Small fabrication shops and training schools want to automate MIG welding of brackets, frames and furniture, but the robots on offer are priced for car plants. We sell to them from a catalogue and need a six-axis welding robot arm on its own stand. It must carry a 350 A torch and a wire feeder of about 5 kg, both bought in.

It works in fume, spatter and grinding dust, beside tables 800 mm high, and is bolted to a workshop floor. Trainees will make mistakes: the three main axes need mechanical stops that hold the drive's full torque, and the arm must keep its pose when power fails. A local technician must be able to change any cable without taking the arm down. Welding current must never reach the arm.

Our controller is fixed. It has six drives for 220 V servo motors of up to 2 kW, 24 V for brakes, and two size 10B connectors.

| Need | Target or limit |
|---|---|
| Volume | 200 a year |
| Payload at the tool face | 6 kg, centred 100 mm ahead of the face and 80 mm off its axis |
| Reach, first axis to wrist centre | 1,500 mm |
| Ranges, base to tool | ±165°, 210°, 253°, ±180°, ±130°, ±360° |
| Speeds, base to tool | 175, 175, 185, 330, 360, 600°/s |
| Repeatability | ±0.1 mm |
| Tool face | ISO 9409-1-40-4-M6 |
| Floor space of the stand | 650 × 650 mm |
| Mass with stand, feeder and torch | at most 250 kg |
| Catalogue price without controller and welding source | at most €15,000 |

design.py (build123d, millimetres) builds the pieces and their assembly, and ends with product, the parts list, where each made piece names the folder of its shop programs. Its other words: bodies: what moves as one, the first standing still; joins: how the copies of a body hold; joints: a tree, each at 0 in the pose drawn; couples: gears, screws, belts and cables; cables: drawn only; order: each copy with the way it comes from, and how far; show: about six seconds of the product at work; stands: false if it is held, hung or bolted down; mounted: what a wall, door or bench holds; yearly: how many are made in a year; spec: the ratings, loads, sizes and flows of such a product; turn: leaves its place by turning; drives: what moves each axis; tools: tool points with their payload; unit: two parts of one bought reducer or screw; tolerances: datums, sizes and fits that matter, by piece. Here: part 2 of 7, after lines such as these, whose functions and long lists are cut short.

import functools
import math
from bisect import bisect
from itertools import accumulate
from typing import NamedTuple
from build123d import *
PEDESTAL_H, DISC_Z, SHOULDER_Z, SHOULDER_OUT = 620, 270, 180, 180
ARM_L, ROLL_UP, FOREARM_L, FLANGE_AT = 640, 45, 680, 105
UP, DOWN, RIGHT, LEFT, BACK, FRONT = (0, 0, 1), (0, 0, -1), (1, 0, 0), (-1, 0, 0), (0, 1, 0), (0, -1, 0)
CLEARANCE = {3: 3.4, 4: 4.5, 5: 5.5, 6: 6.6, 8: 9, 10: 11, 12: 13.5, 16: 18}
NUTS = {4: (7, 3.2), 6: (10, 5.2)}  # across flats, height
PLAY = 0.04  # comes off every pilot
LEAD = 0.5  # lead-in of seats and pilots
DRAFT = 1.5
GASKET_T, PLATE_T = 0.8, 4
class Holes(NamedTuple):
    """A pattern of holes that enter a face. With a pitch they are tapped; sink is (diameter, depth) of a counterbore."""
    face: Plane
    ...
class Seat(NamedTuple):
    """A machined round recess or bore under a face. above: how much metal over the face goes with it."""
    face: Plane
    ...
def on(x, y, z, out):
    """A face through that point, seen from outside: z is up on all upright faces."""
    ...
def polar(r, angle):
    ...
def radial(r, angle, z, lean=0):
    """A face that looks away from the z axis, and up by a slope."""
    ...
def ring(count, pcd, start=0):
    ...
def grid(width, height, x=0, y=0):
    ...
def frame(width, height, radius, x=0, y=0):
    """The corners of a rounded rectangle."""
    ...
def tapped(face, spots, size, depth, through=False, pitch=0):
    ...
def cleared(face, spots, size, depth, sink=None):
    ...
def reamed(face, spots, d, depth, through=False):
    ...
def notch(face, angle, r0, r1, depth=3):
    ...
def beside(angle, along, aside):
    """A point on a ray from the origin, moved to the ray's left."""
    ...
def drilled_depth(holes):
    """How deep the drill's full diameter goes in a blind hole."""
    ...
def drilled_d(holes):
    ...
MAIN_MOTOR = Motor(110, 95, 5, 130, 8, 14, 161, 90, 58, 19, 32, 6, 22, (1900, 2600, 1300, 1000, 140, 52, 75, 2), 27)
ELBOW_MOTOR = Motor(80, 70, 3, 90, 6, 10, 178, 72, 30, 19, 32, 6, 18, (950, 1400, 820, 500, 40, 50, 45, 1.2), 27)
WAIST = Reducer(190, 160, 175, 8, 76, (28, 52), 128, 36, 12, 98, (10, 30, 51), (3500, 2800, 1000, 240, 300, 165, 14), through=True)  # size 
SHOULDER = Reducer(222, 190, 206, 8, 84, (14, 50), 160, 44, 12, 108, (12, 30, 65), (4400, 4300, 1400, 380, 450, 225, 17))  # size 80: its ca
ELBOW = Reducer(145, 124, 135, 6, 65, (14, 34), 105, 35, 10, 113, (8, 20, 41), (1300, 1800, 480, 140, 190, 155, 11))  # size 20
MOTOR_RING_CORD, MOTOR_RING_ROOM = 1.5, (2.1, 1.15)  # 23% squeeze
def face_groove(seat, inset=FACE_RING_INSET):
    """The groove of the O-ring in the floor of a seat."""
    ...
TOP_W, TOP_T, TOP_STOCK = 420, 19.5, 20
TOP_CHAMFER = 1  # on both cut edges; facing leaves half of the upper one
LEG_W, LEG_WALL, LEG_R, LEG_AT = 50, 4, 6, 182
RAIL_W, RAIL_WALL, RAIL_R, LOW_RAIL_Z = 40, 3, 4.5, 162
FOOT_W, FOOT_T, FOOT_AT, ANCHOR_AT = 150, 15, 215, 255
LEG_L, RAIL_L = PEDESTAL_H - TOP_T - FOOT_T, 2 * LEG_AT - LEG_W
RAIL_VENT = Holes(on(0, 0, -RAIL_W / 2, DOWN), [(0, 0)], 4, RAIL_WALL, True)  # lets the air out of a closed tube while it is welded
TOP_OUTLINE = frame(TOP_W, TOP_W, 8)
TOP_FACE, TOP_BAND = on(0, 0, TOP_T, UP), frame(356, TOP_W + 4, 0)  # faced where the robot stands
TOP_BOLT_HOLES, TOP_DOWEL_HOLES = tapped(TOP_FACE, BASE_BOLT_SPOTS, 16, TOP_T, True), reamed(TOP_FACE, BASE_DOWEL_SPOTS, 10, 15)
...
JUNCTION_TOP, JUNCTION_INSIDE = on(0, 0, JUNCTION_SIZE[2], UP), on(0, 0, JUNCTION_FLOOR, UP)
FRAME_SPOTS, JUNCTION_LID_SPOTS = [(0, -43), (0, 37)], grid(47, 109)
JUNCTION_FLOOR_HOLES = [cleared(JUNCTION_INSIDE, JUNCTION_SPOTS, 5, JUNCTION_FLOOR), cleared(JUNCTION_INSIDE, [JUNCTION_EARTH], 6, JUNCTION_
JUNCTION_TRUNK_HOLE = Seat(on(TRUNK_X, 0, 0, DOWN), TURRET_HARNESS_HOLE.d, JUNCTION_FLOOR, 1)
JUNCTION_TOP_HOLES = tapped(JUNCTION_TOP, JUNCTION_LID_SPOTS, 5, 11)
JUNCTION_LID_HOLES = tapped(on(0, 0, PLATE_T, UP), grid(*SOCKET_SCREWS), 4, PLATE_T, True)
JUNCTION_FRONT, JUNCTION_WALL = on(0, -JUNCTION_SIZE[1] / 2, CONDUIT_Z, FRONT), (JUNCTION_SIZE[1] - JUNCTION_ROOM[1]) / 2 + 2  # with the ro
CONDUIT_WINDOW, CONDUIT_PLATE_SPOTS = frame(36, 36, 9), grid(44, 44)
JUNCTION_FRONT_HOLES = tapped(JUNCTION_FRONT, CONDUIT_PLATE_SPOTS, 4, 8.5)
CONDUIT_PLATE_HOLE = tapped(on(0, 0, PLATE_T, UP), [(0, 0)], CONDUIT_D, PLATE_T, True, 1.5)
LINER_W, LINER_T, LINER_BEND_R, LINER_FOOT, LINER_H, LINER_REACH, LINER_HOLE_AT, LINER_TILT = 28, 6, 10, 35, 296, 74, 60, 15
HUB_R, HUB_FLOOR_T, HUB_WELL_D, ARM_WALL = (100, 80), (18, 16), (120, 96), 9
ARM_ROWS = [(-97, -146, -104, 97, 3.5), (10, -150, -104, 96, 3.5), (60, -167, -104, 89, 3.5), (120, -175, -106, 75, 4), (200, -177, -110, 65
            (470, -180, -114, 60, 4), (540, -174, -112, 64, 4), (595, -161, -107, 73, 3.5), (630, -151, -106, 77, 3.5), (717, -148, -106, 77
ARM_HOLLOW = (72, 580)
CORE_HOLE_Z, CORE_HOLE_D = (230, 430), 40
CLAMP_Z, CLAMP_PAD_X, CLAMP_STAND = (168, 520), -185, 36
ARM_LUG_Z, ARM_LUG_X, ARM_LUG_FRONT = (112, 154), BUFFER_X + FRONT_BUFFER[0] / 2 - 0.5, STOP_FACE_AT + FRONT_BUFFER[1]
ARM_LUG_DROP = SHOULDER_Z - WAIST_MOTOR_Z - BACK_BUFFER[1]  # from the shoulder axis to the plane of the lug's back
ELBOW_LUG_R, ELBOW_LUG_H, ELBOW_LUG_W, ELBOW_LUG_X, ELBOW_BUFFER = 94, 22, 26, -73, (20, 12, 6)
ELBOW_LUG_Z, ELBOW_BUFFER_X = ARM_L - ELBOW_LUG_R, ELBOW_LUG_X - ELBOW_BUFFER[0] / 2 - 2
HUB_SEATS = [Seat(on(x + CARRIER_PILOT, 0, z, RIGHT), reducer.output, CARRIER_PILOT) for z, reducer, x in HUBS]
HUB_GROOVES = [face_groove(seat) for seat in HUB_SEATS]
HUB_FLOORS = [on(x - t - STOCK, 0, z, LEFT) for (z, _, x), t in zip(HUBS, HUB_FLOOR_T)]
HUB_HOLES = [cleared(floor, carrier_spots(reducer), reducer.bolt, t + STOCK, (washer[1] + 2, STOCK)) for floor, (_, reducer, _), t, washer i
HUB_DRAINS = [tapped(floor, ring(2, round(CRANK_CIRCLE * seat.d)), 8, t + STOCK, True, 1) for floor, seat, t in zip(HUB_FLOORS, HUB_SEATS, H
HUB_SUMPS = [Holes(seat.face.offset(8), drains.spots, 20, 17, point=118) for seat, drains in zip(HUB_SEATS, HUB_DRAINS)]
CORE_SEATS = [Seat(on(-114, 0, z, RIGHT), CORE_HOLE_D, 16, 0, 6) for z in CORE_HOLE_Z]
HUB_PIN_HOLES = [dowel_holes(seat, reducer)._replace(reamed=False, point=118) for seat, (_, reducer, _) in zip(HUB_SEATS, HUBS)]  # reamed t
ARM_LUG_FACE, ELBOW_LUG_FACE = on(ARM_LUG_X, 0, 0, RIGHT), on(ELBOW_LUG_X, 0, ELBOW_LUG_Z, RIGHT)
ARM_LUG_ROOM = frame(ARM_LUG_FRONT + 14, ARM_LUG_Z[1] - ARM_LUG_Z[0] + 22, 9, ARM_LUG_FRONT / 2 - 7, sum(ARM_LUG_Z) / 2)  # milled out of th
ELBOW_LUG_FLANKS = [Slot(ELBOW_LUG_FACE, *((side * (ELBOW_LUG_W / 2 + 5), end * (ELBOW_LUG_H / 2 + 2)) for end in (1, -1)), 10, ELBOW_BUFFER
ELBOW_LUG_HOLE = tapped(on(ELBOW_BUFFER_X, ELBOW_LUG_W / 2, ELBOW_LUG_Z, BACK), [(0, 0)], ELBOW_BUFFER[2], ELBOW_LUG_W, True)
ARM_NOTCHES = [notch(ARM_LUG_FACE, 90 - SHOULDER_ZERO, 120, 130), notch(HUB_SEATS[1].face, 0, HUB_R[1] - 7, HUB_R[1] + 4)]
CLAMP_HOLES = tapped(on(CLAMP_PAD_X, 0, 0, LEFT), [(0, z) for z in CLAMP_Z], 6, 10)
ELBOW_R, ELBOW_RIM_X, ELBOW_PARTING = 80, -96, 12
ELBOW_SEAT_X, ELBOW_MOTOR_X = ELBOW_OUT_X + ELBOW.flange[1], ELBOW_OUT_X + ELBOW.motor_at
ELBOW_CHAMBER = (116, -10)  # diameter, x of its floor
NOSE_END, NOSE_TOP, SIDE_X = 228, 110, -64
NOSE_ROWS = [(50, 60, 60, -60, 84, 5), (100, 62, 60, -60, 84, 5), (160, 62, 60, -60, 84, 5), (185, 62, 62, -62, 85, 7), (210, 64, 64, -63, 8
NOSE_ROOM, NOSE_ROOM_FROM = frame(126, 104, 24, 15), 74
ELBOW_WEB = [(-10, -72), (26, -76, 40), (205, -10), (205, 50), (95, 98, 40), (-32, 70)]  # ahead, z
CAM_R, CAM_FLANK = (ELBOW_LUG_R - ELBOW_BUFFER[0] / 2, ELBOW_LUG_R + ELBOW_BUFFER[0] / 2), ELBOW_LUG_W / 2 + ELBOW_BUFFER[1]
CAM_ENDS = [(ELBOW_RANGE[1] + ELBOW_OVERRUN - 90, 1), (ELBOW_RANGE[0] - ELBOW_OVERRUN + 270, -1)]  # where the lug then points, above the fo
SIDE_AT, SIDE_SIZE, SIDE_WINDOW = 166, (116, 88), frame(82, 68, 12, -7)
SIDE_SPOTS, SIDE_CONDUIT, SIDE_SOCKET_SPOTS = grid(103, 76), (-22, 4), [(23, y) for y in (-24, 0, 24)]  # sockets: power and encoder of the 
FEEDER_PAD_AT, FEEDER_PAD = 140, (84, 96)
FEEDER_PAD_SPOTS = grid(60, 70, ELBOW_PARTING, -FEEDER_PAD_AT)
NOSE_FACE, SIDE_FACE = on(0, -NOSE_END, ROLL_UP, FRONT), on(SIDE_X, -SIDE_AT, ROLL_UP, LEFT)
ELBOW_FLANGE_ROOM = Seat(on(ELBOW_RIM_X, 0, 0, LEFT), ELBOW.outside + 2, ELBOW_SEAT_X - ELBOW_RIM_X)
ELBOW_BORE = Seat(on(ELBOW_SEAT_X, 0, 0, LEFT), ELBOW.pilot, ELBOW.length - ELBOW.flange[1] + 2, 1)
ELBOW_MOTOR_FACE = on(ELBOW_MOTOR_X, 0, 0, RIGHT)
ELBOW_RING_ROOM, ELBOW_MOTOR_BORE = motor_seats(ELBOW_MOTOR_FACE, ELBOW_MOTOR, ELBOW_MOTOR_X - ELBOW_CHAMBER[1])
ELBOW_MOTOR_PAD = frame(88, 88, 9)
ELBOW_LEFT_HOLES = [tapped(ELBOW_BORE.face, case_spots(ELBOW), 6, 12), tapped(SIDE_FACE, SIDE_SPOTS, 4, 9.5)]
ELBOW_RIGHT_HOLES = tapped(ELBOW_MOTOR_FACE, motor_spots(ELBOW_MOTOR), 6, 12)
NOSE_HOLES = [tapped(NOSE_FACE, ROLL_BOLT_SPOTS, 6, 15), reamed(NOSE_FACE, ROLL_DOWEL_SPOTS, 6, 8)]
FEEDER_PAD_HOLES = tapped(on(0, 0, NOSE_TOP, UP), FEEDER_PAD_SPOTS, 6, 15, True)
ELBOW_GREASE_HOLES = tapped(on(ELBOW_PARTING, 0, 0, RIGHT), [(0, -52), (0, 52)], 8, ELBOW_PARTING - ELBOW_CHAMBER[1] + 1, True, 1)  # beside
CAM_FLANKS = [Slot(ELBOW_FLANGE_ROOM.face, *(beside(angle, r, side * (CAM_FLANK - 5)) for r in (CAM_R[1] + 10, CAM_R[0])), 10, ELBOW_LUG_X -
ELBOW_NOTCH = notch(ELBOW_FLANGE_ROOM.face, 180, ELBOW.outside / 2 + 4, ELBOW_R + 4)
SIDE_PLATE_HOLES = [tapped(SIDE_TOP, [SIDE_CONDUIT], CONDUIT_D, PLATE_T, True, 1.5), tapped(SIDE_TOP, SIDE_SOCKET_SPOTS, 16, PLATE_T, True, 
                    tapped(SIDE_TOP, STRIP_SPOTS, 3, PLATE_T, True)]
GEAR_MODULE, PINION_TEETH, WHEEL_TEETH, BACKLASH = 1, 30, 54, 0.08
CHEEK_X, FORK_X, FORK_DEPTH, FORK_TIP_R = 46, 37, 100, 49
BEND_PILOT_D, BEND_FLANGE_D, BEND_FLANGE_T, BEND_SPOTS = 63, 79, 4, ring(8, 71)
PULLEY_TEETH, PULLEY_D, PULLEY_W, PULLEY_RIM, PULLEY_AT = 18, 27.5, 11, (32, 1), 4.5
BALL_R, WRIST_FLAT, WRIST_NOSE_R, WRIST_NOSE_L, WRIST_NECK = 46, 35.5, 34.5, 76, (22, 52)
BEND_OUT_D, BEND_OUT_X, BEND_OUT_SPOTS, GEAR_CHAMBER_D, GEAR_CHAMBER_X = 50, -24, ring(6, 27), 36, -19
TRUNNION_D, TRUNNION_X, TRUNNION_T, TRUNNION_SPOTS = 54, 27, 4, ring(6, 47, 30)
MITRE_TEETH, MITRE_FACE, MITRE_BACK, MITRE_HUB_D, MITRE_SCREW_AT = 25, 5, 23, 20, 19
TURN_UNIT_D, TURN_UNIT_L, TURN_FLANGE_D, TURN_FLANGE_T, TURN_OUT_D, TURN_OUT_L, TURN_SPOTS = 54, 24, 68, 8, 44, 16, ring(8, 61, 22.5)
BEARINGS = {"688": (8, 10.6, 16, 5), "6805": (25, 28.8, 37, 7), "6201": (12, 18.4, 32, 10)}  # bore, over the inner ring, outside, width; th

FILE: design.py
SEAT_R = {number: sizes[2] / 2 + 0.005 for number, sizes in BEARINGS.items()}  # H6 seats, in which the outer rings slide
SUPPORT_X, TRUNNION_END = 39, 49  # the bend unit alone locates the wrist across the fork: the 6805 floats in its cap
SNAP_RING, SNAP_GROOVE_W, SNAP_RING_X = (24.3, 27.8, 1.2), 1.3, SUPPORT_X + BEARINGS["6805"][3]  # SW 25: it keeps the 6805 on the trunnion
# Three O-rings and a lip seal on the cross shaft shut the gears' grease in; a second lip seal, in the cap, keeps fume out of the 6805 and the belt's room
CROSS_SEAL, SUPPORT_SEAL, SEAL_GAP, CAP_NOSE_D = (8, 14, 4), (30, 40, 4), 0.5, 52  # seals: shaft, seat, width
CROSS_SEAL_X, SUPPORT_SEAL_X, TURN_RING_Z = MITRE_BACK + BEARINGS["688"][3] + SEAL_GAP + CROSS_SEAL[2], SUPPORT_X - SEAL_GAP, -6
# The 6201 locates the turn unit's input shaft both ways. Its inner ring lies between the shaft's shoulder and the gear's shim,
# its outer ring between a shoulder of the wrist body and a sleeve that the unit's back holds down. The float lets the unit's flange seat first;
# the gear's thrust takes it up toward the sleeve, and the shim is chosen with the shaft pushed that way
GEAR_SHIM, INPUT_SHOULDER_D, INPUT_FLOAT = (8, 14, 0.5), 28, 0.15
INPUT_BEARING_AT = MITRE_BACK + GEAR_SHIM[2]
INPUT_SLEEVE_AT = INPUT_BEARING_AT + BEARINGS["6201"][3]
INPUT_SLEEVE_L = WRIST_NOSE_L - TURN_UNIT_L - INPUT_SLEEVE_AT - INPUT_FLOAT
UNIT_BEARINGS = {"bend": (8, 19, 6), "turn": (15, 24, 5)}  # 698 and 6802, on which the two units' input shafts run
WRIST_BORE = [(TURN_UNIT_D / 2 + 0.8, WRIST_NOSE_L), (TURN_UNIT_D / 2, WRIST_NOSE_L - 2), (TURN_UNIT_D / 2, WRIST_NOSE_L - TURN_UNIT_L - 1), (SEAT_R["6201"] + LEAD, WRIST_NOSE_L - TURN_UNIT_L - 1),
              (SEAT_R["6201"], WRIST_NOSE_L - TURN_UNIT_L - 1 - LEAD), (SEAT_R["6201"], INPUT_BEARING_AT), (INPUT_SHOULDER_D / 2, INPUT_BEARING_AT), (INPUT_SHOULDER_D / 2, 6)]  # radius, ahead
WRIST_LEFT_SEAT = Seat(on(-WRIST_FLAT, 0, 0, LEFT), BEND_OUT_D, WRIST_FLAT + BEND_OUT_X)
WRIST_LEFT_GROOVE = face_groove(WRIST_LEFT_SEAT)
WRIST_RIGHT_SEATS = [Seat(on(WRIST_FLAT, 0, 0, RIGHT), TRUNNION_D + 1, WRIST_FLAT - TRUNNION_X, 0),
                     Seat(on(TRUNNION_X - MOTOR_RING_ROOM[1], 0, 0, RIGHT), GEAR_CHAMBER_D, TRUNNION_X - MOTOR_RING_ROOM[1] - GEAR_CHAMBER_X, 0.3)]
TRUNNION_RING_ROOM = Seat(on(TRUNNION_X, 0, 0, RIGHT), GEAR_CHAMBER_D + 2 * MOTOR_RING_ROOM[0], MOTOR_RING_ROOM[1], 0)
WRIST_LEFT_HOLES = cleared(on(BEND_OUT_X, 0, 0, LEFT), BEND_OUT_SPOTS, 4, GEAR_CHAMBER_X - BEND_OUT_X)
WRIST_RIGHT_HOLES = tapped(on(TRUNNION_X, 0, 0, RIGHT), TRUNNION_SPOTS, 3, 8)
WRIST_NOSE_HOLES = tapped(on(0, -WRIST_NOSE_L, 0, FRONT), TURN_SPOTS, 3, 9)
WRIST_GREASE_HOLES = [tapped(face, [(0, 0)], 8, BALL_R - GEAR_CHAMBER_D / 2 + 1, True, 1) for face in (on(0, BALL_R, 0, BACK), on(0, 0, -BALL_R, DOWN))]  # to fill and drain the mitre gears' chamber
WRIST_NOTCH = notch(WRIST_RIGHT_SEATS[0].face, 180, FORK_TIP_R - 3, WRIST_NOSE_L + 4, 4)
TRUNNION_HOLES = cleared(on(0, 0, TRUNNION_X, DOWN), TRUNNION_SPOTS, 3, TRUNNION_T)
CAP_HOLES = cleared(on(0, 0, CHEEK_X + BEND_FLANGE_T, UP), BEND_SPOTS, 3, BEND_FLANGE_T)
CROSS_SHAFT = (9, CHEEK_X + PULLEY_AT + PULLEY_W - 0.5)
CROSS_FLATS = [(CROSS_SHAFT[0], MITRE_BACK - 1), (CHEEK_X + PULLEY_AT + 1.5, CROSS_SHAFT[1])]

# Tool flange to ISO 9409-1-40-4-M6: 50 outside, 25 H7 recess, 6 H7 pin hole
FLANGE_D, FLANGE_T, FLANGE_RECESS, FLANGE_SPIGOT = 50, FLANGE_AT - WRIST_NOSE_L - TURN_OUT_L, (25, 7), (10, 3)
TOOL_SPOTS, TOOL_PIN, FLANGE_SPOTS = ring(4, 40, 45), [(0, 20)], ring(6, 18)
FLANGE_PIN = [(0, -17.5)]  # clocks the flange on the turn unit
FLANGE_HOLES = [tapped(on(0, 0, FLANGE_T, UP), TOOL_SPOTS, 6, FLANGE_T, True), reamed(on(0, 0, FLANGE_T, UP), TOOL_PIN, 6, 8),
                cleared(on(0, 0, FLANGE_T - FLANGE_RECESS[1], UP), FLANGE_SPOTS, 3, FLANGE_T - FLANGE_RECESS[1], (6, 3.2)),
                reamed(on(0, 0, FLANGE_T, UP), FLANGE_PIN, 4, FLANGE_T, True)]
FLANGE_NOTCH = notch(on(0, 0, FLANGE_T, UP), 0, FLANGE_D / 2 - 5, FLANGE_D / 2 + 3, 4)

# ---------------------------------------------------------------- welding gear
MOUNT_D, MOUNT_T, INSULATOR_T, INSULATOR_SPIGOT = 60, 16, 4, 2
BUSH_D, BUSH_L, BUSH_FLANGE, BUSH_SINK = 8, 7, (15, 2), (15.4, 11.5)  # the bushes keep the mount's screws, on steel washers and set to 6 N m, off the welding voltage
INSULATOR_HOLES = [Holes(on(0, 0, INSULATOR_T, UP), spots, d, INSULATOR_T, True) for spots, d in ((TOOL_SPOTS, BUSH_D), (TOOL_PIN, 6.2))]
HOLDER_SPOTS, HOLDER_FOOT_T, HOLDER_T, HOLDER_L, TORCH_OFFSET, SHANK_D, CLAMP_L, SLIT_W = [(-21, 0), (-5, 0)], 10, 30, 100, 60, 22, 40, 2
HOLDER_PINS = [(-13, 0), (16, 0)]  # two dowels bring the holder back to its place
MOUNT_HOLES = [Holes(on(0, 0, MOUNT_T, UP), TOOL_SPOTS, BUSH_D, MOUNT_T, True, sink=BUSH_SINK), tapped(on(0, 0, MOUNT_T, UP), HOLDER_SPOTS, 6, MOUNT_T, True), reamed(on(0, 0, MOUNT_T, UP), HOLDER_PINS, 5, 6)]
MOUNT_PIN_HOLE = reamed(on(0, 0, 0, DOWN), [(x, -y) for x, y in TOOL_PIN], 6, 8.5)
HOLDER_OUTLINE = [(-28, 0, 1), (-28, -HOLDER_FOOT_T, 1), (4, -HOLDER_FOOT_T, 5.5), (40, -72, 8), (43, -HOLDER_L, 2), (88, -HOLDER_L, 3),
                  (88, CLAMP_L - HOLDER_L, 3), (50, CLAMP_L - HOLDER_L, 5.5), (22, -12, 8), (22, 0, 1)]  # seen from above
HOLDER_CLAMP_SPOTS = [(80, 10 - HOLDER_L), (80, 30 - HOLDER_L)]
HOLDER_TOP_HOLES = [cleared(on(0, 0, HOLDER_T / 2, UP), HOLDER_CLAMP_SPOTS, 5, (HOLDER_T - SLIT_W) / 2), tapped(on(0, 0, -SLIT_W / 2, UP), HOLDER_CLAMP_SPOTS, 5, (HOLDER_T - SLIT_W) / 2, True)]
HOLDER_FOOT_HOLES = cleared(on(0, 0, 0, BACK), [(-x, y) for x, y in HOLDER_SPOTS], 6, HOLDER_FOOT_T)
HOLDER_BORE = Seat(on(TORCH_OFFSET, -HOLDER_L, 0, FRONT), SHANK_D, CLAMP_L + 12)
HOLDER_PIN_HOLES = reamed(HOLDER_FOOT_HOLES.face, [(-x, y) for x, y in HOLDER_PINS], 5, 6.5)
HOLDER_KEYWAY = reamed(HOLDER_BORE.face, [(-SHANK_D / 2, 0)], 4, 10)  # for the half-round key that clocks the torch
SENSOR_D, SENSOR_L, SENSOR_TAIL, BOOT_D, BOOT_L = 52, 96, 44, 40, 14
NECK_D, NECK_STRAIGHT, NECK_BEND_R, NECK_ANGLE, NECK_ROLL, NECK_L, NOZZLE_D, NOZZLE_L = 17, 74, 60, 45, 30, 86, 22, 74
POINTER_D, POINTER_L, POINTER_SKEW, TIE_AT = 5, 175, 14, (28, 56)
POINTER_OFF = ((NOZZLE_D + POINTER_D) / 2, (TIE_AT[1] - TIE_AT[0]) / 2 * math.tan(math.radians(POINTER_SKEW)))  # from the nozzle's axis, at a tie
FEEDER_X, FEEDER_Y, FEEDER_H, FEEDER_BEVEL, FEEDER_WALL = (-95, 73), (-225, 15), 198, 30, 3
FEEDER_LID, WIRE_LINE, RAIL_T = (6, 118), (24, 90), 8  # x and z where the lid begins; x and z of the wire
FEEDER_DRIVE_SPOTS, FEEDER_SOCKET = [(2, -185), (2, -95)], (-25, 45)
FEEDER_SPOTS = grid(116, 262, 0, -105)
BRACKET_T, BRACKET_OUTLINE = 6, frame(140, 282, 10, 0, -105)
BRACKET_WINDOWS = [frame(80, 90, 12, 0, -35)]
BRACKET_HOLES = tapped(on(0, 0, BRACKET_T, UP), FEEDER_SPOTS, 6, BRACKET_T, True)
FEEDER_CAP = (10, 15, 7, 1.5)  # over each of the drive's screw heads: bore, outside, height, thickness of its end


# ---------------------------------------------------------------- ways to draw
def bends(corners):
    """For each corner (x, y) or (x, y, radius) of an outline: where its arc begins, its middle, where it ends, and its centre."""
    found = []
    for before, corner, after in zip(corners[-1:] + corners[:-1], corners, corners[1:] + corners[:1]):
        at = Vector(*corner[:2])
        if len(corner) < 3 or not corner[2]:
            found.append((at, None, at, None))
            continue
        a, b = ((Vector(*p[:2]) - at).normalized() for p in (before, after))
        half, inward = math.radians(a.get_angle(b)) / 2, (a + b).normalized()
        centre = at + inward * (corner[2] / math.sin(half))
        found.append((at + a * (corner[2] / math.tan(half)), centre - inward * corner[2], at + b * (corner[2] / math.tan(half)), centre))
    return found


def outline(corners, face=Plane.XY):
    """A sketch of straights and corner radii on a face."""
    arcs, edges = bends(list(corners)), []
    for (start, middle, end, _), following in zip(arcs, arcs[1:] + arcs[:1]):
        if middle is not None:
            edges.append(Edge.make_three_point_arc(start, middle, end))
        if (following[0] - end).length > 1e-6:
            edges.append(Edge.make_line(end, following[0]))
    sketch = Face(Wire(edges))
    return face * (sketch if sketch.normal_at().Z > 0 else -sketch)


def disc(d, face=Plane.XY, x=0, y=0):
    return face * Pos(x, y) * Face(Wire.make_circle(d / 2))


def lathe(profile, face=Plane.XY, mode=Mode.ADD):
    """Revolves a half section of (radius, height over the face) about the face's normal."""
    revolve(outline(profile, Plane(face.origin, face.x_dir, -face.y_dir)), Axis(face.origin, face.z_dir), mode=mode)


def sleeve(bore, d, z0, z1):
    """The half section of a plain ring."""
    return [(bore / 2, z0), (d / 2, z0), (d / 2, z1), (bore / 2, z1)]


def drafted(sketch, ahead, behind, taper=DRAFT, mode=Mode.ADD):
    """A sketch on a casting's parting, drawn out to both sides with draft."""
    for amount in (ahead, -behind):
        if amount:
            extrude(sketch, amount, taper=taper, mode=mode)


def drill(*patterns):
    """Cuts patterns of holes. Threads are plain, at their major diameter; a blind hole ends in the drill's point."""
    for holes in patterns:
        r, core, deep = holes.d / 2, drilled_d(holes) / 2, drilled_depth(holes)
        mouth = [(holes.sink[0] / 2, 0), (holes.sink[0] / 2, -holes.sink[1]), (r, -holes.sink[1])] if holes.sink else [(r, 0)]
        end = [(0, -holes.depth)] if holes.through else [(core, -holes.depth), (core, -deep)] * (core < r) + [(0, -deep - core / math.tan(math.radians(holes.point / 2)))]
        bit = Solid.revolve(outline([(0, 0), *mouth, (r, -holes.depth), *end], Plane.XZ), 360, Axis.Z)
        add([holes.face * Pos(*spot) * bit for spot in holes.spots], mode=Mode.SUBTRACT)


def bore(*seats):
    """Cuts round seats, each with its lead-in."""
    for seat in seats:
        r = seat.d / 2
        mouth = [(r + seat.lead, seat.above), (r, -seat.lead)] if seat.lead else [(r, seat.above)]
        lathe([(0, seat.above), *mouth, (r, -seat.depth), (0, -seat.depth)], seat.face, Mode.SUBTRACT)


def groove(*grooves):
    for face, inside, outside, depth in grooves:
        lathe(sleeve(inside, outside, -depth, 0), face, Mode.SUBTRACT)


def slot(*slots):
    for face, start, end, width, depth in slots:
        run = Vector(*end) - Vector(*start)
        extrude(stadium(width / 2, width / 2, run.length, face.location * Pos(*start) * Rot(0, 0, math.degrees(math.atan2(run.Y, run.X)))), -depth, mode=Mode.SUBTRACT)


def skim(face, corners, height=2 * STOCK + 3):
    """Machines away what stands over a face within an outline."""
    extrude(outline(corners, face), height, mode=Mode.SUBTRACT)


def roof(face, width, length):
    """Trims a pad that crosses a casting's parting, the face's x axis, so that it falls away to both sides with draft."""
    fall = width / 2 * math.tan(math.radians(DRAFT))
    across = Plane(face.origin, face.y_dir, face.x_dir)
    extrude(outline([(-width / 2, -fall), (0, 0), (width / 2, -fall), (width / 2, 6), (-width / 2, 6)], across), length / 2, both=True, mode=Mode.SUBTRACT)


def section(x, y0, y1, z0, z1, n, slope):
    """The outline of a casting across X: y0 to y1 wide at the parting z = 0, from which both halves lean in. n: 2 is an ellipse, 6 nearly square."""
    y, half, edges = (y0 + y1) / 2, (y1 - y0) / 2, []
    for high in (z1, z0):
        lean = min(slope * abs(high), 0.6 * half)
        turns = [k * math.pi / 400 for k in range(401)]
        rise = [abs(math.sin(t)) ** (2 / n) if 0 < k < 400 else 0 for k, t in enumerate(turns)]
        fine = [Vector(x, y + (half - lean * r) * math.copysign(abs(math.cos(t)) ** (2 / n), math.cos(t)), high * r) for t, r in zip(turns, rise)]
        run = [0, *accumulate((b - a).length for a, b in zip(fine, fine[1:]))]
        spots = [(bisect(run, s := run[-1] * k / 16) - 1, s) for k in range(1, 16)]
        points = [fine[0], *(fine[i] + (fine[i + 1] - fine[i]) * ((s - run[i]) / (run[i + 1] - run[i])) for i, s in spots), fine[-1]]
        ways = [Vector(0, -lean, way * high).normalized() * (run[-1] / 16) for way in (1, -1)]
        edges.append(Edge.make_spline(points, ways, parameters=list(range(17)), scale=False))
    return Wire(edges)


def rounded(row, depth, how):
    """Rows that close an end over depth, as a "dome" or as a "barrel" about Y."""
    x, y0, y1, z0, z1, n = row
    y, out = (y0 + y1) / 2, []
    for f in (0.12, 0.2, 0.3, 0.4, 0.5, 0.6, 0.7, 0.8, 0.87, 0.93, 0.97, 0.99, 1):
        across = 0.35 + 0.65 * f if how == "dome" else 1
        out.append((x + depth * (1 - math.sqrt(1 - f * f)), y + (y0 - y) * across, y + (y1 - y) * across, z0 * f, z1 * f, n))
    return out


def even(rows):
    """Rows at even steps, on curves that pass through the given ones and never overshoot them."""
    steps = [math.hypot(b[0] - a[0], max(abs(v - u) for u, v in zip(a[1:5], b[1:5]))) for a, b in zip(rows, rows[1:])]
    rates = [[(v - u) / h for u, v in zip(a, b)] for a, b, h in zip(rows, rows[1:], steps)]
    slopes = [rates[0], *([2 * p * q / (p + q) if p * q > 0 else 0 for p, q in zip(a, b)] for a, b in zip(rates, rates[1:])), rates[-1]]
    out, count = [], min(max(round(sum(steps) / 15), 20), 44)
    for i in range(count):
        s, k = i * sum(steps) / (count - 1), 0
        while k < len(steps) - 1 and s > steps[k]:
            s, k = s - steps[k], k + 1
        t, h = s / steps[k], steps[k]
        out.append([(1 + 2 * t) * (1 - t) ** 2 * a + t * (1 - t) ** 2 * h * p + t * t * (3 - 2 * t) * b + t * t * (t - 1) * h * q
                    for a, b, p, q in zip(rows[k], rows[k + 1], slopes[k], slopes[k + 1])])
    return out


def body(rows, at, start=None, end=None):
    """A smooth cast body along the X of at, through rows (x, y0, y1, z0, z1, n). start, end: (depth, how) rounds that end."""
    rows = list(rows)
    if start:
        rows[:1] = rounded(rows[0], *start)
    if end:
        rows[-1:] = rounded(rows[-1], -end[0], end[1])[::-1]
    return Solid.make_loft([at * section(*row, math.tan(math.radians(DRAFT))) for row in even(rows)])


def involute(teeth, radius, thinning=BACKLASH):
    """Half the angle that a 20 degree tooth spans at a radius."""
    pitch_r = GEAR_MODULE * teeth / 2
    base_r = pitch_r * math.cos(math.radians(20))
    unwound = lambda r: math.tan(a := math.acos(min(base_r / r, 1))) - a
    return (math.pi * GEAR_MODULE / 2 - thinning) / (2 * pitch_r) + unwound(pitch_r) - unwound(radius)


def spur_gear(teeth):
    """The sketch of a spur gear, with a tooth on +x."""
    pitch_r = GEAR_MODULE * teeth / 2
    radii, edges = (pitch_r - 1.25 * GEAR_MODULE, pitch_r - 0.1 * GEAR_MODULE, pitch_r + GEAR_MODULE), []
    flank = lambda k, side: [Vector(*polar(r, 360 * k / teeth + side * math.degrees(involute(teeth, r)))) for r in radii]
    for k in range(teeth):
        rising, falling = flank(k, -1), flank(k, 1)
        edges += [Edge.make_three_point_arc(*rising), Edge.make_line(rising[2], falling[2]), Edge.make_three_point_arc(*falling[::-1]), Edge.make_line(falling[0], flank(k + 1, -1)[0])]
    return Face(Wire(edges))


def stadium(r0, r1, length, face=Plane.XY):
    """A sketch round two circles: r0 at the origin, r1 at x = length."""
    lean = math.degrees(math.acos((r0 - r1) / length))
    a, b = ([Vector(*polar(r, angle)) + Vector(x, 0) for angle in angles] for r, x, angles in ((r0, 0, (lean, 180, -lean)), (r1, length, (-lean, 0, lean))))
    return face * Face(Wire([Edge.make_three_point_arc(*a), Edge.make_line(a[2], b[0]), Edge.make_three_point_arc(*b), Edge.make_line(b[2], a[0])]))


# ---------------------------------------------------------------- pedestal
def make_pedestal_top():
    with BuildPart() as top:
        extrude(outline(TOP_OUTLINE), TOP_STOCK)
        chamfer(top.edges().filter_by(Plane.XY), TOP_CHAMFER)
        skim(TOP_FACE, TOP_BAND)
        drill(TOP_BOLT_HOLES, TOP_DOWEL_HOLES, TOP_EYE_HOLES)
    return top.part


def make_pedestal_leg():
    with BuildPart() as leg:
        with BuildSketch():
            RectangleRounded(LEG_W, LEG_W, LEG_R)
            RectangleRounded(LEG_W - 2 * LEG_WALL, LEG_W - 2 * LEG_WALL, LEG_R - LEG_WALL, mode=Mode.SUBTRACT)
        extrude(amount=LEG_L)
    return leg.part


def make_pedestal_rail():
    with BuildPart() as rail:
        with BuildSketch(Plane.YZ):
            RectangleRounded(RAIL_W, RAIL_W, RAIL_R)
            RectangleRounded(RAIL_W - 2 * RAIL_WALL, RAIL_W - 2 * RAIL_WALL, RAIL_R - RAIL_WALL, mode=Mode.SUBTRACT)
        extrude(amount=RAIL_L / 2, both=True)
        drill(RAIL_VENT)
    return rail.part


def flat_plate(corners, thickness, rounds=(), windows=(), holes=()):
    """A laser-cut plate with round cuts (x, y, diameter), windows and drilled holes."""
    with BuildPart() as plate:
        extrude(outline(corners), thickness)
        for cut in [disc(d, x=x, y=y) for x, y, d in rounds] + [outline(window) for window in windows]:
            extrude(cut, thickness, mode=Mode.SUBTRACT)
        drill(*holes)
    return plate.part


def passes(spots, size):
    """Round cuts that let screws of a size pass."""
    return [(x, y, CLEARANCE[size]) for x, y in spots]


def gasket_of(plate, window, spots, size):
    """The gasket under a plate."""
    return dict(corners=plate["corners"], thickness=GASKET_T, rounds=passes(spots, size), windows=[window])


FOOT = dict(corners=FOOT_OUTLINE, thickness=FOOT_T, rounds=FOOT_CUTS)


def make_pedestal_foot():
    return flat_plate(**FOOT)


# ---------------------------------------------------------------- base
BOX_FROM, BOX_ROOM_FROM, BOX_RIM_T = 60, 92, 15


@functools.cache
def base_skin():
    """The casting's outside; it parts under the foot."""
    top = DRUM_H + STOCK
    with BuildPart() as base:
        lathe([(0, -STOCK), (DRUM_R[0] + 6, -STOCK), (DRUM_R[0] + 5, FLOOR_Z), (DRUM_R[0], FLOOR_Z, 4), (DRUM_R[1], top), (COLUMN_R[1] + 3, top), (COLUMN_R[1] + 2, COLUMN_H + STOCK), (0, COLUMN_H + STOCK)])
        extrude(outline(frame(BOX_W, BOX_BACK + 6 - BOX_FROM, 10, 0, (BOX_BACK + 6 + BOX_FROM) / 2), Plane.XY.offset(-STOCK)), BOX_H + STOCK, taper=DRAFT)
        fillet([edge for edge in base.edges(Select.NEW) if edge.center().Z > FEET_T - 2], 3)
        extrude(outline(BUTTRESS, Plane.XY.offset(BOX_H - 2)), BUTTRESS_H - BOX_H + 2, taper=DRAFT)
        fillet(base.edges(Select.NEW), 2)
        extrude(Rot(0, 0, WAIST_ZERO) * outline(ZERO_RIB), top, taper=1)
        fillet([edge for edge in base.edges(Select.NEW) if edge.length > DRUM_H / 2], 3)
        extrude(outline(frame(FEET_W, FEET_W, 16), Plane.XY.offset(-STOCK)), FLOOR_Z + STOCK, taper=DRAFT)
    return base.part


@functools.cache
def base_cores():
    """The trough in which the harness rolls round the column, open to the box and to three windows; and the column's hollow."""
    top, column_top, ceiling, (boss_d, boss_z) = DRUM_H + STOCK, COLUMN_H + STOCK, BOX_H - BOX_ROOF, BUTTRESS_BOSS
    with BuildPart() as trough:
        lathe([(COLUMN_R[1], column_top), (COLUMN_R[0], FLOOR_Z, 8), (DRUM_R[0] - DRUM_WALL[0], FLOOR_Z, 5), (TROUGH_R, SHELF_Z - 40), (TROUGH_R, top), (COLUMN_R[1] + 0.5, top)])
        with BuildPart() as room:
            extrude(outline(frame(BOX_W - 2 * BOX_WALL, BOX_BACK - BOX_RIM_T - BOX_ROOM_FROM, 8, 0, (BOX_BACK - BOX_RIM_T + BOX_ROOM_FROM) / 2), Plane.XY.offset(FLOOR_Z)), ceiling - FLOOR_Z, taper=DRAFT)
            fillet(room.edges().group_by(Axis.Z)[0] + room.edges().group_by(Axis.Z)[-1], 3)
        for window in BOX_WINDOWS:
            extrude(outline(window, BOX_FACE.offset(8)), -BOX_RIM_T - 20)
        extrude(outline(frame(*SERVICE_WINDOW), drum_face(SERVICE_ANGLE, SERVICE_Z).offset(2)), -22)
        lathe([(0, boss_z), (boss_d / 2, boss_z, 4), (boss_d / 2 + 0.5, ceiling, 3), (boss_d / 2 + 4, ceiling), (0, BOX_H)], on(0, STOP_PIN_R, 0, UP), Mode.SUBTRACT)
    with BuildPart() as column:
        lathe([(0, -STOCK), (COLUMN_R[0] - COLUMN_WALL, -STOCK), (COLUMN_R[1] - COLUMN_WALL, COLUMN_CEILING, 10), (0, COLUMN_CEILING)])
        extrude(disc(GREASE_WAY[0], radial(0, *GREASE_WAY[1:])), COLUMN_R[0])
        add(trough.part, mode=Mode.SUBTRACT)
    return [trough.part, column.part]


def make_base():
    with BuildPart() as base:
        add(base_skin())
        add(base_cores(), mode=Mode.SUBTRACT)
        skim(on(0, 0, 0, DOWN), frame(400, 520, 0))
        skim(on(0, 0, DRUM_H, UP), frame(400, 400, 0))
        bore(COLUMN_TOP, BASE_SEAT)
        groove(BASE_GROOVE)
        skim(BOX_FACE, frame(300, 200, 0))
        slot(BASE_NOTCH)
        drill(BASE_TOP_HOLES, BASE_PIN_HOLES, BASE_GREASE_HOLE, BASE_BOLT_HOLES, BASE_JACK_HOLES, BASE_DOWEL_HOLES, BOX_HOLES, FLOOR_HOLES, EARTH_HOLE, ROOF_GREASE_HOLE, BASE_ACCESS_HOLES)
        drill(STOP_SOCKET, STOP_SET_HOLE, *SERVICE_HOLES, *SHELF_WALL_HOLES)
    return base.part


STOP_PIN_OUTSIDE = [(STOP_PIN_D / 2 - 1, STOP_PIN_L), (STOP_PIN_D / 2 - PLAY, STOP_PIN_L - 1), (STOP_PIN_D / 2 - PLAY, 1), (STOP_PIN_D / 2 - 1, 0)]


def make_stop_pin():
    return turned_piece(STOP_PIN_OUTSIDE)


def sector(r0, r1, angle, height, radius, middle, z):
    """A patch of a tube's wall, with round corners."""
    with BuildPart() as patch:
        revolve(outline(sleeve(2 * r0, 2 * r1, z - height / 2, z + height / 2), Plane.XZ.rotated((0, 0, middle - angle / 2))), Axis.Z, angle)
        fillet(patch.edges().filter_by(GeomType.LINE).filter_by(Plane.XY), radius)
    return patch.part


def rolled_plate(r, thickness, rim, rounds, windows):
    with BuildPart() as plate:
        add(sector(r, r + thickness, *rim))
        for window in windows:
            add(sector(r - 1, r + thickness + 1, *window), mode=Mode.SUBTRACT)
        for angle, z, d in rounds:
            extrude(disc(d, radial(r - 1, angle, z)), thickness + 2, mode=Mode.SUBTRACT)
    return plate.part


def make_trough_liner():
    return rolled_plate(*TROUGH_LINER)


def make_service_cover():
    return rolled_plate(*SERVICE_COVER)


def make_service_gasket():
    return rolled_plate(*SERVICE_GASKET)


def make_trunk_shelf():
    start, end = SHELF_ENDS
    with BuildPart() as shelf:
        revolve(outline(sleeve(2 * SHELF_INNER_R, 2 * TROUGH_LINER.r, 0, SHELF_T), Plane.XZ.rotated((0, 0, start))), Axis.Z, end - start)
        fillet(shelf.edges().filter_by(Axis.Z), 5)
        drill(*SHELF_HOLES)
    return shelf.part

@functools.cache
def trunk_clamp_block():
    """Clamp and cap as one; the origin is the waist axis. A rib in each seat lies in a groove of the sleeve."""
    inner, outer = TRUNK_CLAMP_R
    with BuildPart() as block:
        extrude(outline(frame(outer - inner, TRUNK_CLAMP_W, 1, (inner + outer) / 2)), TRUNK_CLAMP_H)
        for _, d, r, _ in TRUNKS:
            across = on(r, 0, TRUNK_CLAMP_H / 2, FRONT)
            revolve(Rot(0, 0, -20) * disc(d, across), Axis.Z, 40, mode=Mode.SUBTRACT)
            lathe(sleeve(d - 2 * TRUNK_RIB, d + 1, -TRUNK_RIB / 2, TRUNK_RIB / 2), across)
    return block.part


def trunk_cap_room(play):
    inner, outer = TRUNK_CAP_R[0] - play, TRUNK_CAP_R[1]
    return outline(frame(outer - inner, TRUNK_CLAMP_W + 2, 0, (inner + outer) / 2), Plane.XY.offset(TRUNK_CLAMP_H / 2 - play))


def make_trunk_clamp():
    with BuildPart() as clamp:
        add(trunk_clamp_block())
        extrude(trunk_cap_room(0.4), TRUNK_CLAMP_H, mode=Mode.SUBTRACT)
        drill(TRUNK_CLAMP_HOLES, TRUNK_CROSS_HOLE)
    return clamp.part


def make_trunk_clamp_cap():
    """One cross screw, which points at the waist axis, holds it between the clamp's cheeks, by a captive nut."""
    with BuildPart() as cap:
        add(trunk_clamp_block())
        extrude(trunk_cap_room(0), TRUNK_CLAMP_H, mode=Mode.INTERSECT)
        extrude(hexagon(NUTS[4][0] + 0.3, TRUNK_CAP_NUT), -2 * NUTS[4][1], mode=Mode.SUBTRACT)
        drill(TRUNK_CROSS_HOLE)
    return cap.part


CONNECTOR_PLATE = dict(corners=frame(SOCKET_PLATE[1], PLATE_H, 6), thickness=PLATE_T, rounds=passes(plate_spots(SOCKET_PLATE[1]), 5),
                       windows=[frame(*SOCKET_CUT, 2, x) for x in SOCKET_X], holes=[SOCKET_PLATE_HOLES])
LID = dict(corners=frame(BATTERY_LID[1], PLATE_H, 6), thickness=PLATE_T, rounds=passes(plate_spots(BATTERY_LID[1]), 5), holes=[LID_HOLES])
CONNECTOR_GASKET, BATTERY_GASKET = (gasket_of(plate, box_window(w), plate_spots(w), 5) for plate, (_, w) in ((CONNECTOR_PLATE, SOCKET_PLATE), (LID, BATTERY_LID)))


def make_connector_plate():
    return flat_plate(**CONNECTOR_PLATE)


def make_battery_lid():
    return flat_plate(**LID)


def make_connector_gasket():
    return flat_plate(**CONNECTOR_GASKET)


def make_battery_gasket():
    return flat_plate(**BATTERY_GASKET)


def make_battery_board():
    return flat_plate(frame(BOARD_W, BOARD_H, BOARD_R), BOARD_T, [(x, y, 3.2) for x, y in BOARD_SPOTS] + [(x + across, y - along, 2.64) for x, y in CELL_SPOTS for along, across in CELL_PEGS])


# ---------------------------------------------------------------- turret
@functools.cache
def turret_core():
    """The room under the disc, for the waist reducer and for its motor's pilot."""
    ceiling = WAIST_SEAT_Z + WAIST_BORE.depth - STOCK
    with BuildPart() as core:
        lathe([(0, -35), (SKIRT_R[0], -30), (SKIRT_R[0], 22, 8), (WAIST.outside / 2 + 8, 33, 4), (WAIST.outside / 2 - 2, WAIST_SEAT_Z - STOCK, 4), (WAIST.pilot / 2 - STOCK, WAIST_SEAT_Z - STOCK, 3),
               (WAIST.pilot / 2 - STOCK, ceiling, 4), (MAIN_MOTOR.pilot / 2 - STOCK, ceiling, 3), (MAIN_MOTOR.pilot / 2 - STOCK, WAIST_MOTOR_Z + 35), (0, WAIST_MOTOR_Z + 37)])
        for x, y in EYE_HOLES.spots:
            lathe([(0, EYE_BOSS_Z), (11, EYE_BOSS_Z, 2), (13, EYE_SEAT_Z), (0, EYE_SEAT_Z)], on(x, y, 0, UP), Mode.SUBTRACT)
        extrude(Rot(0, 0, HANGER_ANGLE) * outline(HANGER_PAD, Plane.XY.offset(-STOCK)), DISC_T + STOCK, taper=-DRAFT, mode=Mode.SUBTRACT)
    return core.part


@functools.cache
def turret_skin():
    """The casting's outside; it parts at x = 0."""
    parting, top = on(0, 0, 0, RIGHT), WAIST_MOTOR_Z + STOCK + 2
    axis = on(0, -SHOULDER_OUT, SHOULDER_Z, RIGHT)
    inner, floor, hole = SHOULDER_SEAT_X - STOCK, SHOULDER_SEAT_X + SHOULDER_BORE.depth - STOCK, MAIN_MOTOR.pilot / 2 - STOCK
    with BuildPart() as turret:
        lathe([(0, -5), (SKIRT_R[0] - 2, -5), (SKIRT_R[1], -1), (DISC_R, DISC_T - 6, 3), (DISC_R - 1, DISC_T, 3), (BOSS_R + 1, 47, 8), (BOSS_R, top + 0.5, 5), (0, top + 0.5)])
        roof(Plane((0, 0, top), BACK, UP), 240, 240)
        lathe([(0, inner), (BARREL_R - 1, inner), (BARREL_R, 0), (BARREL_R - 0.5, BARREL_END, 18), (0, BARREL_END)], axis)
        drafted(outline(NECK, parting), BARREL_END - 8, -SHOULDER_SEAT_X - 3)
        drafted(outline(frame(STOP_W, 54, 3, 0, STOP_R - 27), axis.rotated((STOP_ANGLE, 0, 0))), 6, -STOP_END, 1)
        # the waist's stop lug, on a wider root
        root = [(LUG_Y[1], 2), (LUG_Y[1] + 8, 12), (LUG_Y[1] + 8, LUG_Z[2]), (LUG_Y[0] + 12, LUG_Z[2], 5), (LUG_Y[0], LUG_Z[1])]
        drafted(outline([(LUG_Y[0], LUG_Z[0] - STOCK), (LUG_Y[1], LUG_Z[0] - STOCK), *root], parting), LUG_W / 2, LUG_W / 2)
        drafted(outline([(LUG_Y[1], LUG_Z[1]), *root], parting), LUG_ROOT_W / 2, LUG_ROOT_W / 2)
        # the pad of the junction box
        drafted(outline(frame(JUNCTION_SIZE[1] + 9, 36, 3, JUNCTION_AT[1], JUNCTION_PAD_Z - 13), parting), JUNCTION_AT[0] + JUNCTION_SIZE[0] / 2 + 1, 0, 1)
        lathe([(0, inner), (SHOULDER.pilot / 2 - STOCK, inner), (SHOULDER.pilot / 2 - STOCK - 1.2, floor, 4), (hole, floor), (hole - 0.5, 0), (hole, SHOULDER_MOTOR_X + STOCK),
               (MOTOR_WELL_D / 2, SHOULDER_MOTOR_X + STOCK), (MOTOR_WELL_D / 2 + 5, BARREL_END), (0, BARREL_END)], axis, Mode.SUBTRACT)
    return turret.part


def make_turret():
    with BuildPart() as turret:
        add(turret_skin())
        add(turret_core(), mode=Mode.SUBTRACT)
        bore(SKIRT_FACE, WAIST_FLANGE_ROOM, WAIST_BORE, WAIST_RING_ROOM, WAIST_MOTOR_BORE)
        skim(LUG_FACE, frame(LUG_W + 8, 30, 0))
        skim(WAIST_TOP, WAIST_MOTOR_PAD)
        skim(on(*JUNCTION_AT, JUNCTION_PAD_Z, UP), JUNCTION_PAD, WAIST_MOTOR_Z)
        bore(TURRET_HARNESS_HOLE, SHOULDER_FLANGE_ROOM, SHOULDER_BORE, SHOULDER_MOTOR_WELL, SHOULDER_RING_ROOM, SHOULDER_MOTOR_BORE)
        bore(*EYE_SEATS)
        slot(STOP_FLANK, STOP_PIN_WAY, *TURRET_NOTCHES)
        drill(TURRET_UNDER_HOLES, HANGER_HOLES, EYE_HOLES, *TURRET_TOP_HOLES, TURRET_INNER_HOLES, *TURRET_OUTER_HOLES, *STOP_HOLES, LUG_HOLE)
    return turret.part


LUG_FACE = on(0, sum(LUG_Y) / 2, LUG_Z[0], DOWN)
SKIRT_FACE = Seat(on(0, 0, -6, DOWN), 2 * SKIRT_R[1] + 6, 6, 0)
WAIST_MOTOR_PAD = frame(2 * BOSS_R + 4, 160, 0, 0, 24)
JUNCTION_PAD = frame(80, 150, 11, 10)


def make_junction_box():
    with BuildPart() as box:
        extrude(outline(JUNCTION_OUTLINE), JUNCTION_SIZE[2])
        extrude(outline(frame(*JUNCTION_ROOM), JUNCTION_INSIDE), JUNCTION_SIZE[2], mode=Mode.SUBTRACT)
        bore(JUNCTION_TRUNK_HOLE)
        extrude(outline(CONDUIT_WINDOW, JUNCTION_FRONT), -JUNCTION_WALL, mode=Mode.SUBTRACT)
        drill(*JUNCTION_FLOOR_HOLES, JUNCTION_TOP_HOLES, JUNCTION_FRONT_HOLES)
    return box.part


JUNCTION_LID = dict(corners=JUNCTION_OUTLINE, thickness=PLATE_T, rounds=passes(JUNCTION_LID_SPOTS, 5), windows=[frame(*SOCKET_CUT, 2)], holes=[JUNCTION_LID_HOLES])
JUNCTION_GASKET = gasket_of(JUNCTION_LID, frame(*JUNCTION_ROOM), JUNCTION_LID_SPOTS, 5)
CONDUIT_PLATE = dict(corners=frame(JUNCTION_SIZE[0], JUNCTION_SIZE[0], 6), thickness=PLATE_T, rounds=passes(CONDUIT_PLATE_SPOTS, 4), holes=[CONDUIT_PLATE_HOLE])
CONDUIT_GASKET = gasket_of(CONDUIT_PLATE, CONDUIT_WINDOW, CONDUIT_PLATE_SPOTS, 4)


def make_junction_lid():
    return flat_plate(**JUNCTION_LID)


def make_junction_gasket():
    return flat_plate(**JUNCTION_GASKET)


def make_conduit_plate():
    return flat_plate(**CONDUIT_PLATE)


def make_conduit_gasket():
    return flat_plate(**CONDUIT_GASKET)


LINER_TOP = on(0, 0, LINER_H, UP).rotated((0, -LINER_TILT, 0))
LINER_FOOT_HOLES = cleared(on(0, 0, 0, DOWN), LINER_FOOT_SPOTS, 5, LINER_T)
LINER_HOLE = tapped(LINER_TOP, [(LINER_HOLE_AT, 0)], 16, LINER_T, True, 1.5)


def make_liner_bracket():
    outer, t = LINER_BEND_R + LINER_T, LINER_T
    tips = [LINER_TOP.from_local_coords((LINER_REACH, 0, z)) for z in (-t, 0)]
    with BuildPart() as bracket:
        extrude(outline([(0, 0, outer), (LINER_FOOT, 0), (LINER_FOOT, t), (t, t, LINER_BEND_R), (t, LINER_H - t * math.tan(math.radians(45 - LINER_TILT / 2)), LINER_BEND_R),
                         *[(tip.X, tip.Z) for tip in tips], (0, LINER_H, outer)], Plane.XZ), LINER_W / 2, both=True)
        drill(LINER_FOOT_HOLES, LINER_HOLE)
    return bracket.part


# ---------------------------------------------------------------- lower arm
ARM_PLANE = Plane((0, 0, 0), UP, BACK)  # it parts in the plane of its two axes


@functools.cache
def arm_skin():
    parting = on(0, 0, 0, FRONT)
    with BuildPart() as arm:
        add(body([(z, x0, x1, -half, half, n) for z, x0, x1, half, n in ARM_ROWS], ARM_PLANE, (97, "dome"), (77, "dome")))
        for seat, radius in zip(HUB_SEATS, HUB_R):
            with BuildPart():
                lathe([(0, STOCK + 3), (radius - 1, STOCK + 3), (radius, -30, 9), (radius - 30, -38), (0, -38)], seat.face)
                roof(Plane(seat.face.offset(STOCK + 2).origin, UP, RIGHT), 2 * radius + 4, 2 * radius + 4)
        for z in CLAMP_Z:
            lathe([(0, 2), (15, 1.5), (22, -14), (0, -14)], on(CLAMP_PAD_X, 0, z, LEFT))
            fillet(arm.edges(Select.NEW), 4)
        with BuildPart():
            drafted(outline([(-138, ARM_LUG_Z[0]), (ARM_LUG_X + STOCK + 1, ARM_LUG_Z[0], 3), (ARM_LUG_X + STOCK + 1, ARM_LUG_Z[1], 3), (-138, ARM_LUG_Z[1])], parting), 4, 80)
            split(bisect_by=Plane.XY.rotated((180 - BACK_STOP_ANGLE, 0, 0)).offset(ARM_LUG_DROP), keep=Keep.BOTTOM)
        low, high = ELBOW_LUG_Z - ELBOW_LUG_H / 2, ELBOW_LUG_Z + ELBOW_LUG_H / 2
        drafted(outline([(-120, low - 6), (-110, low, 6), (ELBOW_LUG_X, low, 5), (ELBOW_LUG_X, high, 5), (-120, high)], parting), ELBOW_LUG_W / 2 + STOCK, ELBOW_LUG_W / 2 + STOCK)
    return arm.part


@functools.cache
def arm_cores():
    """The hollow with its two core holes, and a well in each hub for the carrier's bolts."""
    rows = [(z, x0 + ARM_WALL, x1 - ARM_WALL, ARM_WALL - half, half - ARM_WALL, n) for z, x0, x1, half, n in ARM_ROWS if ARM_HOLLOW[0] < z < ARM_HOLLOW[1]]
    rows = [(ARM_HOLLOW[0], -158, -116, -72, 72, 3.5), (150, -166, -117, -61, 61, 4), *rows[1:-1], (525, -166, -122, -53, 53, 4), (ARM_HOLLOW[1], -156, -119, -58, 58, 3.5)]
    with BuildPart() as hollow:
        add(body(rows, ARM_PLANE, (16, "dome"), (16, "dome")))
        for seat in CORE_SEATS:
            lathe([(0, 45), (CORE_HOLE_D / 2 - STOCK - 1, 43), (CORE_HOLE_D / 2 - STOCK, 0), (CORE_HOLE_D / 2 - STOCK, -20), (0, -20)], seat.face)
    wells = []
    for floor, d in zip(HUB_FLOORS, HUB_WELL_D):
        with BuildPart() as well:
            lathe([(0, 0), (d / 2, 0, 2), (d / 2 + 4, 80), (0, 86)], floor)
        wells.append(well.part)
    return [hollow.part, *wells]


HUB_FACES = [Seat(seat.face.offset(8), 2 * radius + 4, 8, 0) for seat, radius in zip(HUB_SEATS, HUB_R)]
ARM_LUG_TOP = frame(110, ARM_LUG_Z[1] - ARM_LUG_Z[0] + 22, 9, 38, sum(ARM_LUG_Z) / 2)


def make_lower_arm():
    with BuildPart() as arm:
        add(arm_skin())
        add(arm_cores(), mode=Mode.SUBTRACT)
        bore(*HUB_FACES, *HUB_SEATS, *CORE_SEATS)
        groove(*HUB_GROOVES)
        skim(CLAMP_HOLES.face, frame(60, 2 * ARM_L, 0))
        skim(ARM_LUG_FACE, ARM_LUG_TOP)
        skim(on(SHOULDER_OUT_X, 0, 0, RIGHT), ARM_LUG_ROOM, ARM_LUG_X - SHOULDER_OUT_X)
        slot(*ELBOW_LUG_FLANKS, *ARM_NOTCHES)
        drill(*HUB_HOLES, *HUB_PIN_HOLES, *HUB_DRAINS, *HUB_SUMPS, ELBOW_LUG_HOLE, CLAMP_HOLES)
    return arm.part


# ---------------------------------------------------------------- elbow housing
@functools.cache
def elbow_skin():
    """The casting's outside; it parts at the motor's end of the barrel."""
    parting, rim = on(ELBOW_PARTING, 0, 0, LEFT), ELBOW_PARTING - ELBOW_RIM_X + STOCK
    low, high = ([beside(angle, r, side * (CAM_FLANK - STOCK - 1.5)) for r in (55, CAM_R[1])] for angle, side in CAM_ENDS)
    with BuildPart() as housing:
        lathe([(0, 0), (ELBOW_R + 1, 0), (ELBOW_R - 1, rim), (0, rim)], parting)
        extrude(outline(ELBOW_WEB, parting), 62, taper=DRAFT)
        fillet([edge for edge in housing.edges(Select.NEW) if edge.center().X < 0], 4)
        add(body([(ahead, -above, below, x0 - ELBOW_PARTING, x1 - ELBOW_PARTING, n) for ahead, above, below, x0, x1, n in NOSE_ROWS], Plane((ELBOW_PARTING, 0, ROLL_UP), FRONT, RIGHT), (24, "barrel")))
        roof(Plane((ELBOW_PARTING, -NOSE_END - STOCK - 2, ROLL_UP), UP, FRONT), 180, 160)
        drafted(outline(frame(FEEDER_PAD[1], 24, 3, FEEDER_PAD_AT, NOSE_TOP + STOCK + 1 - 12), parting), FEEDER_PAD[0] / 2, FEEDER_PAD[0] / 2)
        extrude(outline([*low, (*polar(1.25 * CAM_R[1], (CAM_ENDS[0][0] + CAM_ENDS[1][0]) / 2), 80), *high[::-1]], parting), rim - STOCK - 1, taper=1)
        extrude(outline(frame(SIDE_SIZE[0] + 2, SIDE_SIZE[1] + 7, 10), SIDE_FACE.offset(-22)), 22 + STOCK, taper=DRAFT)
        step, chamber = (ELBOW_PARTING - x for x in (ELBOW_SEAT_X - STOCK, ELBOW_CHAMBER[1]))
        lathe([(0, 0), (ELBOW_MOTOR.pilot / 2 - STOCK - 1, 0), (ELBOW_MOTOR.pilot / 2 - STOCK, chamber), (ELBOW_CHAMBER[0] / 2, chamber, 3),
               (ELBOW.pilot / 2 - STOCK, step), (ELBOW.outside / 2 - STOCK, step, 3), (ELBOW.outside / 2 - STOCK + 1, rim), (0, rim)], parting, Mode.SUBTRACT)
    return housing.part


@functools.cache
def elbow_core():
    """The room for the roll motor and the leads' loops, open to the front and under the side plate."""
    with BuildPart() as core:
        extrude(outline(NOSE_ROOM, NOSE_FACE.offset(40)), NOSE_ROOM_FROM - NOSE_END - 40)
        fillet(core.faces().sort_by(Axis.Y)[-1].edges(), 6)
        extrude(outline(SIDE_WINDOW, SIDE_FACE.offset(30)), -60)
    return core.part


SIDE_PAD = frame(SIDE_SIZE[0] + 34, SIDE_SIZE[1] + 30, 11, 15)


def make_elbow_housing():
    with BuildPart() as housing:
        add(elbow_skin())
        add(elbow_core(), mode=Mode.SUBTRACT)
        skim(ELBOW_FLANGE_ROOM.face, frame(200, 200, 0))
        skim(SIDE_FACE, SIDE_PAD)
        skim(ELBOW_MOTOR_FACE, ELBOW_MOTOR_PAD)
        skim(NOSE_FACE, frame(200, 160, 0))
        skim(FEEDER_PAD_HOLES.face, frame(200, 500, 0))
        bore(ELBOW_FLANGE_ROOM, ELBOW_BORE, ELBOW_RING_ROOM, ELBOW_MOTOR_BORE)
        slot(*CAM_FLANKS, ELBOW_NOTCH)
        drill(*ELBOW_LEFT_HOLES, ELBOW_RIGHT_HOLES, *NOSE_HOLES, FEEDER_PAD_HOLES, ELBOW_GREASE_HOLES)
    return housing.part


SIDE_PLATE = dict(corners=frame(*SIDE_SIZE, 6), thickness=PLATE_T, rounds=passes(SIDE_SPOTS, 4), holes=SIDE_PLATE_HOLES)
SIDE_GASKET = gasket_of(SIDE_PLATE, SIDE_WINDOW, SIDE_SPOTS, 4)
FEEDER_BRACKET = dict(corners=BRACKET_OUTLINE, thickness=BRACKET_T, rounds=passes(FEEDER_PAD_SPOTS, 6), windows=BRACKET_WINDOWS, holes=[BRACKET_HOLES])


def make_side_plate():
    return flat_plate(**SIDE_PLATE)


def make_side_gasket():
    return flat_plate(**SIDE_GASKET)


def make_feeder_bracket():
    return flat_plate(**FEEDER_BRACKET)


def make_feeder_screw_cap():
    """It keeps grinding dust from joining a live screw head to the earthed bracket."""
    inside, d, height, end = FEEDER_CAP
    return turned_piece([(d / 2, height), (d / 2, 0)], [(0, height), (0, height - end), (inside / 2, height - end), (inside / 2, 0)])
